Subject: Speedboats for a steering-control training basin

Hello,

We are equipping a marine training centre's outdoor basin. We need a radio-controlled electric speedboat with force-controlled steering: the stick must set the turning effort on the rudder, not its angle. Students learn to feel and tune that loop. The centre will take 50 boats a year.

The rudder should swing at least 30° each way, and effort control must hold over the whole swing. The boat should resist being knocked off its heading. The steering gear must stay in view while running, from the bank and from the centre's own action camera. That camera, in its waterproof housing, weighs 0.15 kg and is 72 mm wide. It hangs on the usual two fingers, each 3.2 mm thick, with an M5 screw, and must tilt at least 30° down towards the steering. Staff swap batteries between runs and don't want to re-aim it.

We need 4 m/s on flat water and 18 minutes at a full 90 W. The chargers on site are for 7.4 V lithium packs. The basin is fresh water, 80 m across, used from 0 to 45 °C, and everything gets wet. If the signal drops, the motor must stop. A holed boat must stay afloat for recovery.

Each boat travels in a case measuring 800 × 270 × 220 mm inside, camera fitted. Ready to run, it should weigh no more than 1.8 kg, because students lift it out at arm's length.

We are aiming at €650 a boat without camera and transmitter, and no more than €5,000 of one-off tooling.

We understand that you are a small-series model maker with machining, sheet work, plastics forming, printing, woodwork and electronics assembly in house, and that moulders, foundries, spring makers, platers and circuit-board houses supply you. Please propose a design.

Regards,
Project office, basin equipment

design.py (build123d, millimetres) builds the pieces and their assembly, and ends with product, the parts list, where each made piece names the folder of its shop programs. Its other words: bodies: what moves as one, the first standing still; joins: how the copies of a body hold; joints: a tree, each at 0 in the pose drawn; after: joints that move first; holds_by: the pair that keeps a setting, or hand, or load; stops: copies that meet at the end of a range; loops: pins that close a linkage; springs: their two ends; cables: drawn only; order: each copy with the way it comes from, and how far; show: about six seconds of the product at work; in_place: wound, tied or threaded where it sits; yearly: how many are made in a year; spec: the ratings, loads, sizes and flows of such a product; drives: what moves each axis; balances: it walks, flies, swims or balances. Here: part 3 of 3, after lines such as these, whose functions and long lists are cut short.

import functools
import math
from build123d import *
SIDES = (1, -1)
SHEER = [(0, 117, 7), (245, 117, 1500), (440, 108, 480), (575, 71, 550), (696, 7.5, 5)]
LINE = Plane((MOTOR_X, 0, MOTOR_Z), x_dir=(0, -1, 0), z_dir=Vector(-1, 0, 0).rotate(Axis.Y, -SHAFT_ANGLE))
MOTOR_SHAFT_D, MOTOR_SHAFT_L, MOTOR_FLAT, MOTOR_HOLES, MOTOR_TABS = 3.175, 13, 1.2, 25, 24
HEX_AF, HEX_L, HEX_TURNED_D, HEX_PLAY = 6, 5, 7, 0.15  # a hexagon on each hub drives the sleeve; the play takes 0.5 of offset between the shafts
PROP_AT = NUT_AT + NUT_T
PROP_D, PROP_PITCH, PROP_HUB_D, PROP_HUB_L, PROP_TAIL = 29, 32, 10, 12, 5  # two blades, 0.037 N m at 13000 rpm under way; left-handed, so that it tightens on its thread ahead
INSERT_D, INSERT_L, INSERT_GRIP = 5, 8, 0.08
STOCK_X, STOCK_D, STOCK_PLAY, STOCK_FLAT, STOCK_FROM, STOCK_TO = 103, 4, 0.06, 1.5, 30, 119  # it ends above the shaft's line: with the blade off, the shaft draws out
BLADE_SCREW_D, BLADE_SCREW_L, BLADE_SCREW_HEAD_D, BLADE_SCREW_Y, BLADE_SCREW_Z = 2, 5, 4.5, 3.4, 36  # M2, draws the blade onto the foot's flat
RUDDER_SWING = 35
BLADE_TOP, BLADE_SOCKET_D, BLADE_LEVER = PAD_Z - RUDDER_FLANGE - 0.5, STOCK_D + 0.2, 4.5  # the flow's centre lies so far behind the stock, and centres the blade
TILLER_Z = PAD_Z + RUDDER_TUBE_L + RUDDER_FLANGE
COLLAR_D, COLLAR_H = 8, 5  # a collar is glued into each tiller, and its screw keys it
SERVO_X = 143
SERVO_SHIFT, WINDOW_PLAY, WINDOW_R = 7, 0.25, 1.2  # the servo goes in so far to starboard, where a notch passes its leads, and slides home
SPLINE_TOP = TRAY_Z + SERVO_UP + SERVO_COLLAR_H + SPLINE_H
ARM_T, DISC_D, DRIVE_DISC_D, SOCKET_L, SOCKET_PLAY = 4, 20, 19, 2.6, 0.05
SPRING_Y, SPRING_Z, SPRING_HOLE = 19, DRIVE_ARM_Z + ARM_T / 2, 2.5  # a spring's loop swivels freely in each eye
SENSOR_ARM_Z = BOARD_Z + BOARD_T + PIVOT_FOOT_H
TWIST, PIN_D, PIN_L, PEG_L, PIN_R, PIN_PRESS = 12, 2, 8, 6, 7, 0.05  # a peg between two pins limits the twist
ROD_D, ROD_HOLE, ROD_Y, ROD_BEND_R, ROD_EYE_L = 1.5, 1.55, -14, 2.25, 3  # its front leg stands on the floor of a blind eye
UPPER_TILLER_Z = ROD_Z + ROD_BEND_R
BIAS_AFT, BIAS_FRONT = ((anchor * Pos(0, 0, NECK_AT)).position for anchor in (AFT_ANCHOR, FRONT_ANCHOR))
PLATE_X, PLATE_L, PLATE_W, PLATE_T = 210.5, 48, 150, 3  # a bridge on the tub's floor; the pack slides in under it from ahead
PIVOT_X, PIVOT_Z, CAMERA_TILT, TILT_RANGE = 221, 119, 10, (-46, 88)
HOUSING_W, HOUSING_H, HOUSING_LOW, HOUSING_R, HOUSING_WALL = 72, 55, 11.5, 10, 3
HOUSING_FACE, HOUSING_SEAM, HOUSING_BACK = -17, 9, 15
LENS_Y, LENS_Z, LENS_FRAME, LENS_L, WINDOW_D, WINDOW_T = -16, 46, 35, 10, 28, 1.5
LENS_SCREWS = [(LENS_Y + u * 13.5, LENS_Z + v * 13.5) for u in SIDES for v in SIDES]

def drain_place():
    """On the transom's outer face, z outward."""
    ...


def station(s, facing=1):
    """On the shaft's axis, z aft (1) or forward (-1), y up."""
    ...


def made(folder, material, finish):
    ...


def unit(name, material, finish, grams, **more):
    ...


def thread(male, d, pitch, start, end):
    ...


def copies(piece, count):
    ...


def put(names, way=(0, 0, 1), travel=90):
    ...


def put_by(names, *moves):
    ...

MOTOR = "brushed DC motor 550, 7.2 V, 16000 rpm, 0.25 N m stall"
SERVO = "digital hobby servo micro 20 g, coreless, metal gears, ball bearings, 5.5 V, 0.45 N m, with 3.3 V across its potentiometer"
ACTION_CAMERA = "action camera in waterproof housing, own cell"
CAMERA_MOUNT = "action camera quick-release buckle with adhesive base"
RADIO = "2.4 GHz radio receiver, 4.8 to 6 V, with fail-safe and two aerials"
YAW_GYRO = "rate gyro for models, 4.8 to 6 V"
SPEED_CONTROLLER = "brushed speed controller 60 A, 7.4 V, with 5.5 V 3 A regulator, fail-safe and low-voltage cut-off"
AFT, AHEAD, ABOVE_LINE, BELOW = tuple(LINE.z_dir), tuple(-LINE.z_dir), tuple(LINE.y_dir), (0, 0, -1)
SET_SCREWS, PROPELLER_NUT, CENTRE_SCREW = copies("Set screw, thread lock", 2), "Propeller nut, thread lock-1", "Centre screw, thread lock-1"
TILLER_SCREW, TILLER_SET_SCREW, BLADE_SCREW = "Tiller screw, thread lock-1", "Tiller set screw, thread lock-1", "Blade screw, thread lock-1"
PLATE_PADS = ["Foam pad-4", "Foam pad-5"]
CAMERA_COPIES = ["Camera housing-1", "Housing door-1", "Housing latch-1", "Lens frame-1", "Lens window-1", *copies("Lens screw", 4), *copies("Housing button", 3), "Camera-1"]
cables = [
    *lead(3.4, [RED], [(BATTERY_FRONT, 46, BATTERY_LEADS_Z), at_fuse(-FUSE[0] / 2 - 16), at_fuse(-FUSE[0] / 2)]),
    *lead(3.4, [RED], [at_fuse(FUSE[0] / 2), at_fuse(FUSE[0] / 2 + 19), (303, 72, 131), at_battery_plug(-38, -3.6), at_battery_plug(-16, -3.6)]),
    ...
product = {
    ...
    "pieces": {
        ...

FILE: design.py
        "Rudder stock": {**made("rudder_stock", "stainless steel 303", "stainless steel"),
                         "threads": [thread(False, BLADE_SCREW_D, 0.4, *[(0, y, BLADE_SCREW_Z - STOCK_FROM) for y in (STOCK_FLAT, -STOCK_D / 2)])]},
        "Rudder blade": made("rudder_blade", "PA12", "black plastic"),
        "Lower tiller": made("lower_tiller", "PA12", "#d8c4bc plastic"),
        "Upper tiller": made("upper_tiller", "PA6", "#d8c4bc plastic"),
        "Collar": made("collar", "brass C360", "nickel"),
        "Tray": made("tray", "phenolic laminate", "#b88a6c plastic"),
        "Tray bearer": made("tray_bearer", "plywood", "plywood"),
        "Drive arm": made("drive_arm", "acetal (POM)", "black plastic"),
        "Sensor arm": made("sensor_arm", "acetal (POM)", "#56657a plastic"),
        "Sensor pivot": made("sensor_pivot", "brass C360", "brass"),
        "Sensor cap": made("sensor_cap", "stainless steel 304", "stainless steel"),
        "Hall board": {"folder": "hall_board", "material": "FR4"},
        "Steering spring": made("steering_spring", "stainless steel 304", "stainless steel"),
        "Backlash spring": made("backlash_spring", "stainless steel 304", "stainless steel"),
        "Pushrod": made("pushrod", "stainless steel 304", "stainless steel"),
        "Receiver bearer": made("receiver_bearer", "plywood", "plywood"),
        "Cross plate": made("cross_plate", "ABS", "#232a36 plastic"),

        "Motor": unit(MOTOR, "steel", "zinc steel", 215, threads=[thread(False, 3, 0.5, (side * MOTOR_HOLES / 2, 0, 0), (side * MOTOR_HOLES / 2, 0, -3)) for side in SIDES]),
        "Motor shaft": unit(MOTOR, "steel", "steel", 1),
        "Suppression capacitor": unit("ceramic capacitor 470 nF 50 V", "ceramic", "#c87830 plastic", 0.4),
        "Servo case": unit(SERVO, "pa6, glass-filled", "black plastic", 19),
        "Servo output": unit(SERVO, "brass", "brass", 0.7, threads=[thread(False, 2, 0.4, (0, 0, 0), (0, 0, -4.5))]),
        "Receiver": unit(RADIO, "ABS", "#2c3440 plastic", 21),
        "Aft aerial": unit(RADIO, "PVC", "#c4c8cc plastic", 0.4, flexible=True),
        "Front aerial": unit(RADIO, "PVC", "#c4c8cc plastic", 0.2, flexible=True),
        "Servo plug": unit("three-pin servo plug, 2.54 mm", "PA6", "black plastic", 0.5),
        "Gyro": unit(YAW_GYRO, "ABS", "black plastic", 18),
        "Gyro fascia": unit(YAW_GYRO, "aluminium", "#58aaf5 paint", 1),
        "Lead joiner": unit("three-pin servo plug and socket, 2.54 mm", "PA6", "#c82828 plastic", 1),
        "Speed controller": unit(SPEED_CONTROLLER, "potted board in shrink sleeve", "#1e2636 plastic", 26),
        "Controller capacitor": unit(SPEED_CONTROLLER, "aluminium", "aluminium", 2),
        "Radio switch": unit("sealed slide switch 3 A", "PA6", "black plastic", 2),
        "Battery": unit("lithium polymer battery pack 7.4 V 5 Ah 30 C, low hard case, with balance lead", "lithium polymer", "black plastic", 290),
        "Battery strap": unit("hook-and-loop strap 12 x 500, back to back", "fabric", "black plastic", 3),
        "Lead sleeve": unit("heat-shrink sleeve 6 x 8", "PVC", "#9a96b0 plastic", 0.1),
        "Drain bung": unit("drain bung for an 8 mm hole, with pull tab", "silicone", "black rubber", 0.6),
        "Fuse holder": unit("sealed in-line fuse holder with mini blade fuse 20 A 32 V", "PVC", "black rubber", 6),
        "Battery plug": unit("XT60 plug and socket, 60 A", "PA6", "#f2dc5a plastic", 8),
        "Balance plug": unit("JST-XH balance plug, 3 pins", "PA6", "white plastic", 0.3),
        "Camera base": unit(CAMERA_MOUNT, "PC", "black plastic", 7),
        "Camera buckle": unit(CAMERA_MOUNT, "PC", "black plastic", 9),
        "Thumb screw": unit("thumb screw M5 x 22, stainless", "stainless steel 304", "black plastic", 9, threads=[thread(True, 5, 0.8, (0, 0, 0), (0, 0, -22))]),
        "Camera housing": unit(ACTION_CAMERA, "PC", "clear", 36, threads=[thread(False, 2, 0.4, (HOUSING_FACE, y, z), (HOUSING_FACE + HOUSING_WALL, y, z)) for y, z in LENS_SCREWS]),
        "Housing door": unit(ACTION_CAMERA, "PC", "#e4e6ec plastic", 14),
        "Housing latch": unit(ACTION_CAMERA, "PC", "#2c3440 plastic", 8),
        "Lens frame": unit(ACTION_CAMERA, "PC", "#2c3440 plastic", 7),
        "Lens window": unit(ACTION_CAMERA, "glass", "clear", 2),
        "Lens screw": unit(ACTION_CAMERA, "stainless steel 316", "stainless steel", 0.3, threads=[thread(True, 2, 0.4, (0, 0, 0), (0, 0, 1 - LENS_L - HOUSING_WALL))]),
        "Housing button": unit(ACTION_CAMERA, "stainless steel 316", "stainless steel", 2),
        "Camera": unit(ACTION_CAMERA, "PC", "#4a4640 plastic", 74),

        "Foot screw": {"bought": "TAPPING 2.9x9.5", "finish": "stainless steel"},
        "Motor screw, thread lock": {"bought": "ISO7045 M3x5", "finish": "stainless steel"},
        "Grease screw": {"bought": "ISO7045 M3x5", "finish": "stainless steel"},
        "Grease insert": {"bought": "INSERT M3x4"},
        "Blade screw, thread lock": {"bought": "ISO10642 M2x5", "finish": "stainless steel"},
        "Servo screw, thread lock": {"bought": "ISO7045 M2x8", "finish": "stainless steel"},
        "Centre screw, thread lock": {"bought": "ISO7045 M2x14", "finish": "stainless steel"},
        "Servo washer": {"bought": "ISO7089 M2", "finish": "stainless steel"},
        "Set screw, thread lock": {"bought": "ISO4026 M2.5x3", "finish": "stainless steel"},
        "Tiller set screw, thread lock": {"bought": "ISO4026 M2.5x4", "finish": "stainless steel"},
        "Tiller screw, thread lock": {"bought": "ISO4762 M2.5x5", "finish": "blackened steel"},
        "Propeller nut, thread lock": {"bought": "ISO4035 M4", "finish": "stainless steel"},
        "Propeller insert": {"bought": "INSERT M4x8"},
        "Camera nut": {"bought": "ISO4032 M5", "finish": "stainless steel"},
        "Thrust washer": unit("carbon-filled ptfe thrust washer M4, 4.3 x 9 x 0.8", "ptfe", "black plastic", 0.09),
        "Stop pin": unit("grooved pin 2 x 8, stainless, DIN 1473", "stainless steel 303", "stainless steel", 0.2),
        "Stop peg": unit("grooved pin 2 x 6, stainless, DIN 1473", "stainless steel 303", "stainless steel", 0.15),
        "Spring anchor": unit("grooved pin with neck 2 x 8, stainless, DIN 1469 C", "stainless steel 303", "stainless steel", 0.2),
        "Magnet": {"bought": "MAGNET 3x3"},
    },
    "bodies": {
        "hull": ["Hull-1"],
        "propeller": ["Motor shaft-1", "Motor hub-1", "Coupling sleeve-1", "Shaft hub-1", *SET_SCREWS, "Propeller shaft-1", *copies("Thrust washer", 2),
                      PROPELLER_NUT, "Propeller insert-1", "Propeller-1"],
        "rudder": ["Rudder stock-1", "Rudder blade-1", "Lower tiller-1", "Upper tiller-1", *copies("Collar", 2), TILLER_SCREW, TILLER_SET_SCREW, BLADE_SCREW, "Spring anchor-1"],
        "drive arm": ["Servo output-1", "Drive arm-1", "Stop pin-1", "Stop pin-2", "Hall board-1", "Sensor pivot-1", "Sensor cap-1", CENTRE_SCREW],
        "sensor arm": ["Sensor arm-1", "Stop peg-1", "Spring anchor-2", *copies("Magnet", 2)],
        "pushrod": ["Pushrod-1"],
        "camera": CAMERA_COPIES,
    },
    "joins": [
        *[[name, "Deck-1", "glue"] for name in ("Hull-1", *copies("Bow float", 2), *copies("Mount bearer", 2), "Rudder block-1", *copies("Hatch tape", 2), *copies("Stern tape", 2), *copies("Trough tape", 2),
                                                "Tube saddle-1", *copies("Tray bearer", 2), "Receiver bearer-1", "Foam pad-3", "Radio switch-1")],
        *[[upper, lower, "glue"] for upper, lower in zip(copies("Bow float", 2), copies("Lower float", 2))],
        ["Drain bung-1", "Hull-1", "press"], ["Stern tube-1", "Hull-1", "glue"],
        ["Rudder block-1", "Hull-1", "glue"], ["Skeg-1", "Hull-1", "glue"], ["Stern tube-1", "Skeg-1", "glue"], ["Stern tube-1", "Tube saddle-1", "glue"],
        ["Rudder tube-1", "Rudder block-1", "glue"], ["Rudder tube-1", "Hull-1", "glue"], ["Rudder stop-1", "Tray-1", "glue"], ["Rudder stop-1", "Rudder tube-1", "glue"],
        *[[name, "Tray-1", "glue"] for name in copies("Tray bearer", 2)],
        *[[name, "Stern tube-1", "press"] for name in ("Shaft bush-1", "Thrust bush-1")],
        *[[name, "Rudder tube-1", "press"] for name in copies("Rudder bush", 2)],
        ["Suppression capacitor-1", "Motor-1", "solder"],
        ["Propeller insert-1", "Propeller-1", "press"], ["Grease insert-1", "Tube saddle-1", "press"],  # knurled, and melted in
        ["Collar-1", "Lower tiller-1", "glue"], ["Collar-2", "Upper tiller-1", "glue"],
        ["Stop pin-1", "Drive arm-1", "press"], ["Stop pin-2", "Drive arm-1", "press"], ["Spring anchor-1", "Upper tiller-1", "press"],
        *[[name, "Sensor arm-1", "press"] for name in ("Stop peg-1", "Spring anchor-2", *copies("Magnet", 2))],
        *[[pad, name, "glue"] for pad in ("Foam pad-1", "Foam pad-2") for name in ("Receiver bearer-1", "Receiver-1")],
        *[[name, "Receiver-1", "press"] for name in copies("Servo plug", 3)],  # they hold by their contacts, and pull out by hand
        ["Gyro pad-1", "Tray-1", "glue"], ["Gyro pad-1", "Gyro-1", "glue"], ["Foam pad-3", "Speed controller-1", "glue"],
        ["Cross plate-1", "Deck-1", "glue"],  # solvent cement, ABS on ABS
        *[[name, "Cross plate-1", "glue"] for name in (*PLATE_PADS, "Camera base-1")],
        ["Battery strap-1", "Cross plate-1", "tie"], ["Battery strap-1", "Battery-1", "tie"],
    ],
    "joints": [
        {"name": "propeller", "type": "hinge", "on": "hull", "moves": "propeller", "at": list(LINE.origin), "axis": list(AFT)},
        # With the rudder at its stop, the servo winds on by TWIST against the springs, until peg and pin meet
        {"name": "servo", "type": "hinge", "on": "hull", "moves": "drive arm", "at": [SERVO_X, 0, SPLINE_TOP], "axis": [0, 0, 1], "range": [-RUDDER_SWING, RUDDER_SWING],
         "after": {"force sensor": 0}},
        {"name": "force sensor", "type": "hinge", "on": "drive arm", "moves": "sensor arm", "at": [SERVO_X, 0, SENSOR_ARM_Z], "axis": [0, 0, 1], "range": [-TWIST, TWIST],
         "after": {"servo": 0}},
        {"name": "pushrod", "type": "hinge", "on": "sensor arm", "moves": "pushrod", "at": [SERVO_X, ROD_Y, SENSOR_ARM_Z + ARM_T / 2], "axis": [0, 0, 1]},
        {"name": "rudder", "type": "hinge", "on": "hull", "moves": "rudder", "at": [STOCK_X, 0, TILLER_Z], "axis": [0, 0, 1], "range": [-RUDDER_SWING, RUDDER_SWING],
         "after": {"force sensor": 0}},
        {"name": "camera tilt", "type": "hinge", "on": "hull", "moves": "camera", "at": [PIVOT_X, 0, PIVOT_Z], "axis": [0, 1, 0], "range": list(TILT_RANGE),
         "holds_by": ["Camera housing-1", "Camera buckle-1"]},
    ],
    "loops": [{"between": ["pushrod", "rudder"], "at": [STOCK_X, ROD_Y, UPPER_TILLER_Z + COLLAR_H / 2], "axis": [0, 0, 1]}],
    "stops": [
        *[{"joint": joint, "at": side * RUDDER_SWING, "between": ["Lower tiller-1", "Rudder stop-1"]} for joint in ("rudder", "servo") for side in SIDES],
        {"joint": "force sensor", "at": TWIST, "between": ["Stop peg-1", "Stop pin-1"]},
        {"joint": "force sensor", "at": -TWIST, "between": ["Stop peg-1", "Stop pin-2"]},
    ],
    "springs": [
        *[{"copy": name, "from": ["rudder", [STOCK_X, side * SPRING_Y, SPRING_Z]], "to": ["drive arm", [SERVO_X, side * SPRING_Y, SPRING_Z]]}
          for name, side in zip(copies("Steering spring", 2), SIDES)],
        {"copy": "Backlash spring-1", "from": ["rudder", list(BIAS_AFT)], "to": ["sensor arm", list(BIAS_FRONT)]},
    ],
    "drives": [
        {"joint": "propeller", "by": ["Motor-1", "Motor shaft-1"], "rated": 0.045, "peak": 0.25, "speed": 13000 * 6},
        {"joint": "servo", "by": ["Servo case-1", "Servo output-1"], "rated": 0.15, "peak": 0.45, "speed": 460},
    ],
    "balances": True,
    "cables": cables,
    "order": [
        # Each tube goes into the hull first, and locates what is glued round it.
        put("Hull-1"),
        {"group": "rudder tube", "steps": [put("Rudder tube-1"), put("Rudder bush-1", BELOW, 15)]},
        put("@rudder tube", BELOW, 60), put("Rudder block-1"),
        {"group": "deck", "steps": [put("Deck-1"), put([*copies("Mount bearer", 2), *copies("Bow float", 2)], BELOW), put(copies("Lower float", 2), BELOW)]},
        put("@deck"),
        {"group": "stern tube", "steps": [put("Stern tube-1"), put("Shaft bush-1", AHEAD, 15), put("Thrust bush-1", AFT, 15), put("Skeg-1", AHEAD, 150)]},
        put("@stern tube", AFT, 160),
        # Before its glue sets, the stern tube's inner end is centred in the channel.
        {"group": "saddle", "steps": [put("Tube saddle-1"), put("Grease insert-1", travel=15)]},
        put_by("@saddle", Vector(AHEAD) * 80, (0, 0, 90)),
        put([*copies("Hatch tape", 2), *copies("Trough tape", 2)]), put(copies("Stern tape", 2), (-1, 0, 0.5), 30), put("Drain bung-1", drain_place().z_axis.direction, 20),
        put(copies("Tray bearer", 2)), put("Tray-1"), put("Rudder stop-1"), put("Rudder bush-2"),
        # The shaft goes in greased; the tube is then filled through the port until grease shows at both ends.
        {"group": "shaft", "steps": [put("Propeller shaft-1"), put("Thrust washer-2", AFT, 20), put(PROPELLER_NUT, AFT, 20)]},
        put("@shaft", AFT, 180), put("Grease screw-1"), put("Thrust washer-1", AHEAD, 20), put("Shaft hub-1", AHEAD, 20), put(SET_SCREWS[1], ABOVE_LINE), put("Coupling sleeve-1", AHEAD, 20),
        # The motor is shifted in its mount's slots until the sleeve floats freely through a whole turn; then all six screws are tightened.
        {"group": "motor", "steps": [
            put(["Motor-1", "Motor shaft-1"]), put("Suppression capacitor-1", AHEAD, 15), put("Motor mount-1", AFT, 60), put(copies("Motor screw, thread lock", 2), AFT, 20),
            put("Motor hub-1", AFT, 20), put(SET_SCREWS[0], ABOVE_LINE, 10)]},
        put_by("@motor", Vector(AHEAD) * (HEX_L + 2), (0, 0, 90)), put("Motor cover-1"), put(copies("Foot screw", 4)),
        put("Receiver bearer-1"), put(["Foam pad-1", "Foam pad-2"]),
        {"group": "receiver", "steps": [put(["Receiver-1", "Aft aerial-1", "Front aerial-1"]), put(copies("Servo plug", 3), (1, 0, 0), 15)]},
        put("@receiver"), put_by(["Servo case-1", "Servo output-1"], (0, -SERVO_SHIFT, 0), (0, 0, 90)), put(copies("Servo washer", 2)), put(copies("Servo screw, thread lock", 2)),
        {"group": "drive arm", "steps": [put("Drive arm-1"), put(["Stop pin-1", "Stop pin-2"], travel=15), put("Hall board-1", travel=15)]},
        put("@drive arm"), put("Sensor pivot-1"),
        {"group": "sensor arm", "steps": [put("Sensor arm-1"), put(["Stop peg-1", "Spring anchor-2", *copies("Magnet", 2)], travel=15)]},
        put("@sensor arm"), put("Sensor cap-1"), put(CENTRE_SCREW),
        # Both tillers are set and screwed fast on the bench; the stock then drops in from above, and the blade goes on from below.
        {"group": "rudder stock", "steps": [
            put("Rudder stock-1"),
            {"group": "lower tiller", "steps": [put("Lower tiller-1"), put("Collar-1", travel=10)]},
            put("@lower tiller", travel=40), put(TILLER_SCREW, (-1, 0, 0), 10),
            {"group": "upper tiller", "steps": [put("Upper tiller-1"), put("Spring anchor-1", BELOW, 15), put("Collar-2", travel=10)]},
            put("@upper tiller", travel=20), put(TILLER_SET_SCREW, (-1, 0, 0), 10), put_by("Pushrod-1", (0, 0, -ROD_EYE_L - 1), (0, -30, 0))]},
        put("@rudder stock", travel=110), put("Rudder blade-1", BELOW, 30), put(BLADE_SCREW, (0, 1, 0), 20),
        put_by("Steering spring-1", (0, 6, 0), (-8, 0, 0), (0, 0, 60)), put_by("Steering spring-2", (0, -8, 0), (0, 0, 60)), put_by("Backlash spring-1", (0, 8, 0), (0, 0, 60)),
        {"group": "propeller", "steps": [put("Propeller-1"), put("Propeller insert-1", AHEAD, 15)]},
        put_by("@propeller", Vector(AFT) * (INSERT_L + 1), (0, 0, -40)),
        put(["Gyro pad-1", "Foam pad-3", "Lead joiner-1", "Radio switch-1", "Lead sleeve-1"]),
        put(["Gyro-1", "Gyro fascia-1"]), put(["Speed controller-1", "Controller capacitor-1"]),
        {"group": "camera", "steps": [
            put("Cross plate-1"), put(PLATE_PADS, BELOW, 40), put(["Camera base-1", "Camera buckle-1"]), put("Camera nut-1", (0, 1, 0), 15), put(CAMERA_COPIES), put("Thumb screw-1", (0, -1, 0), 60)]},

        put("@camera"), put_by("Battery-1", (PLATE_L + 1, 0, 0), (0, 0, 120)), {"put": ["Battery strap-1"], "in_place": "tied"},
        put("Fuse holder-1"), put("Balance plug-1"), put("Battery plug-1"),
    ],
    "show": [
        {"move": {"camera tilt": -25}, "seconds": 0.8},
        {"move": {"propeller": 900, "servo": 0, "force sensor": 0}, "seconds": 0.6, "steady": True},
        {"move": {"propeller": 2340, "servo": RUDDER_SWING, "force sensor": 0}, "seconds": 1},
        {"move": {"propeller": 4320, "servo": -RUDDER_SWING, "force sensor": 0}, "seconds": 1.4},
        {"move": {"propeller": 5580, "servo": -RUDDER_SWING, "force sensor": TWIST}, "seconds": 0.9},
        {"move": {"propeller": 6840, "servo": 0, "force sensor": 0}, "seconds": 0.9},
        {"move": {"camera tilt": 0}, "seconds": 0.6},
    ],
    "spec": {
        "size": [SHEER[-1][0], 2 * SHEER[0][1], None],
        "grams": 1600,
        "volts": 7.4, "watts": 90, "run_hours": 0.3,
        "use": "vehicle, outdoor, wet", "celsius": [0, 45], "rpm": 13000,  # on fresh water
        "loads": [  # thrust from rest, and the flow on the blade at 5 m/s
            {"on": "Propeller-1", "newtons": 15, "way": list(AHEAD), "at": list(station(PROP_AT + PROP_HUB_L / 2).position)},
            {"on": "Rudder blade-1", "newtons": 17, "way": [0, 1, 0], "at": [STOCK_X - BLADE_LEVER, 0, BLADE_TOP / 2]},
            {"joint": "propeller", "newton_metres": 0.06},  # for the first seconds from rest; under way 0.043 with the bearings' friction
            {"joint": "rudder", "newton_metres": 0.13},  # hard over in the propeller's race; 0.08 in the free stream
        ],
    },
}
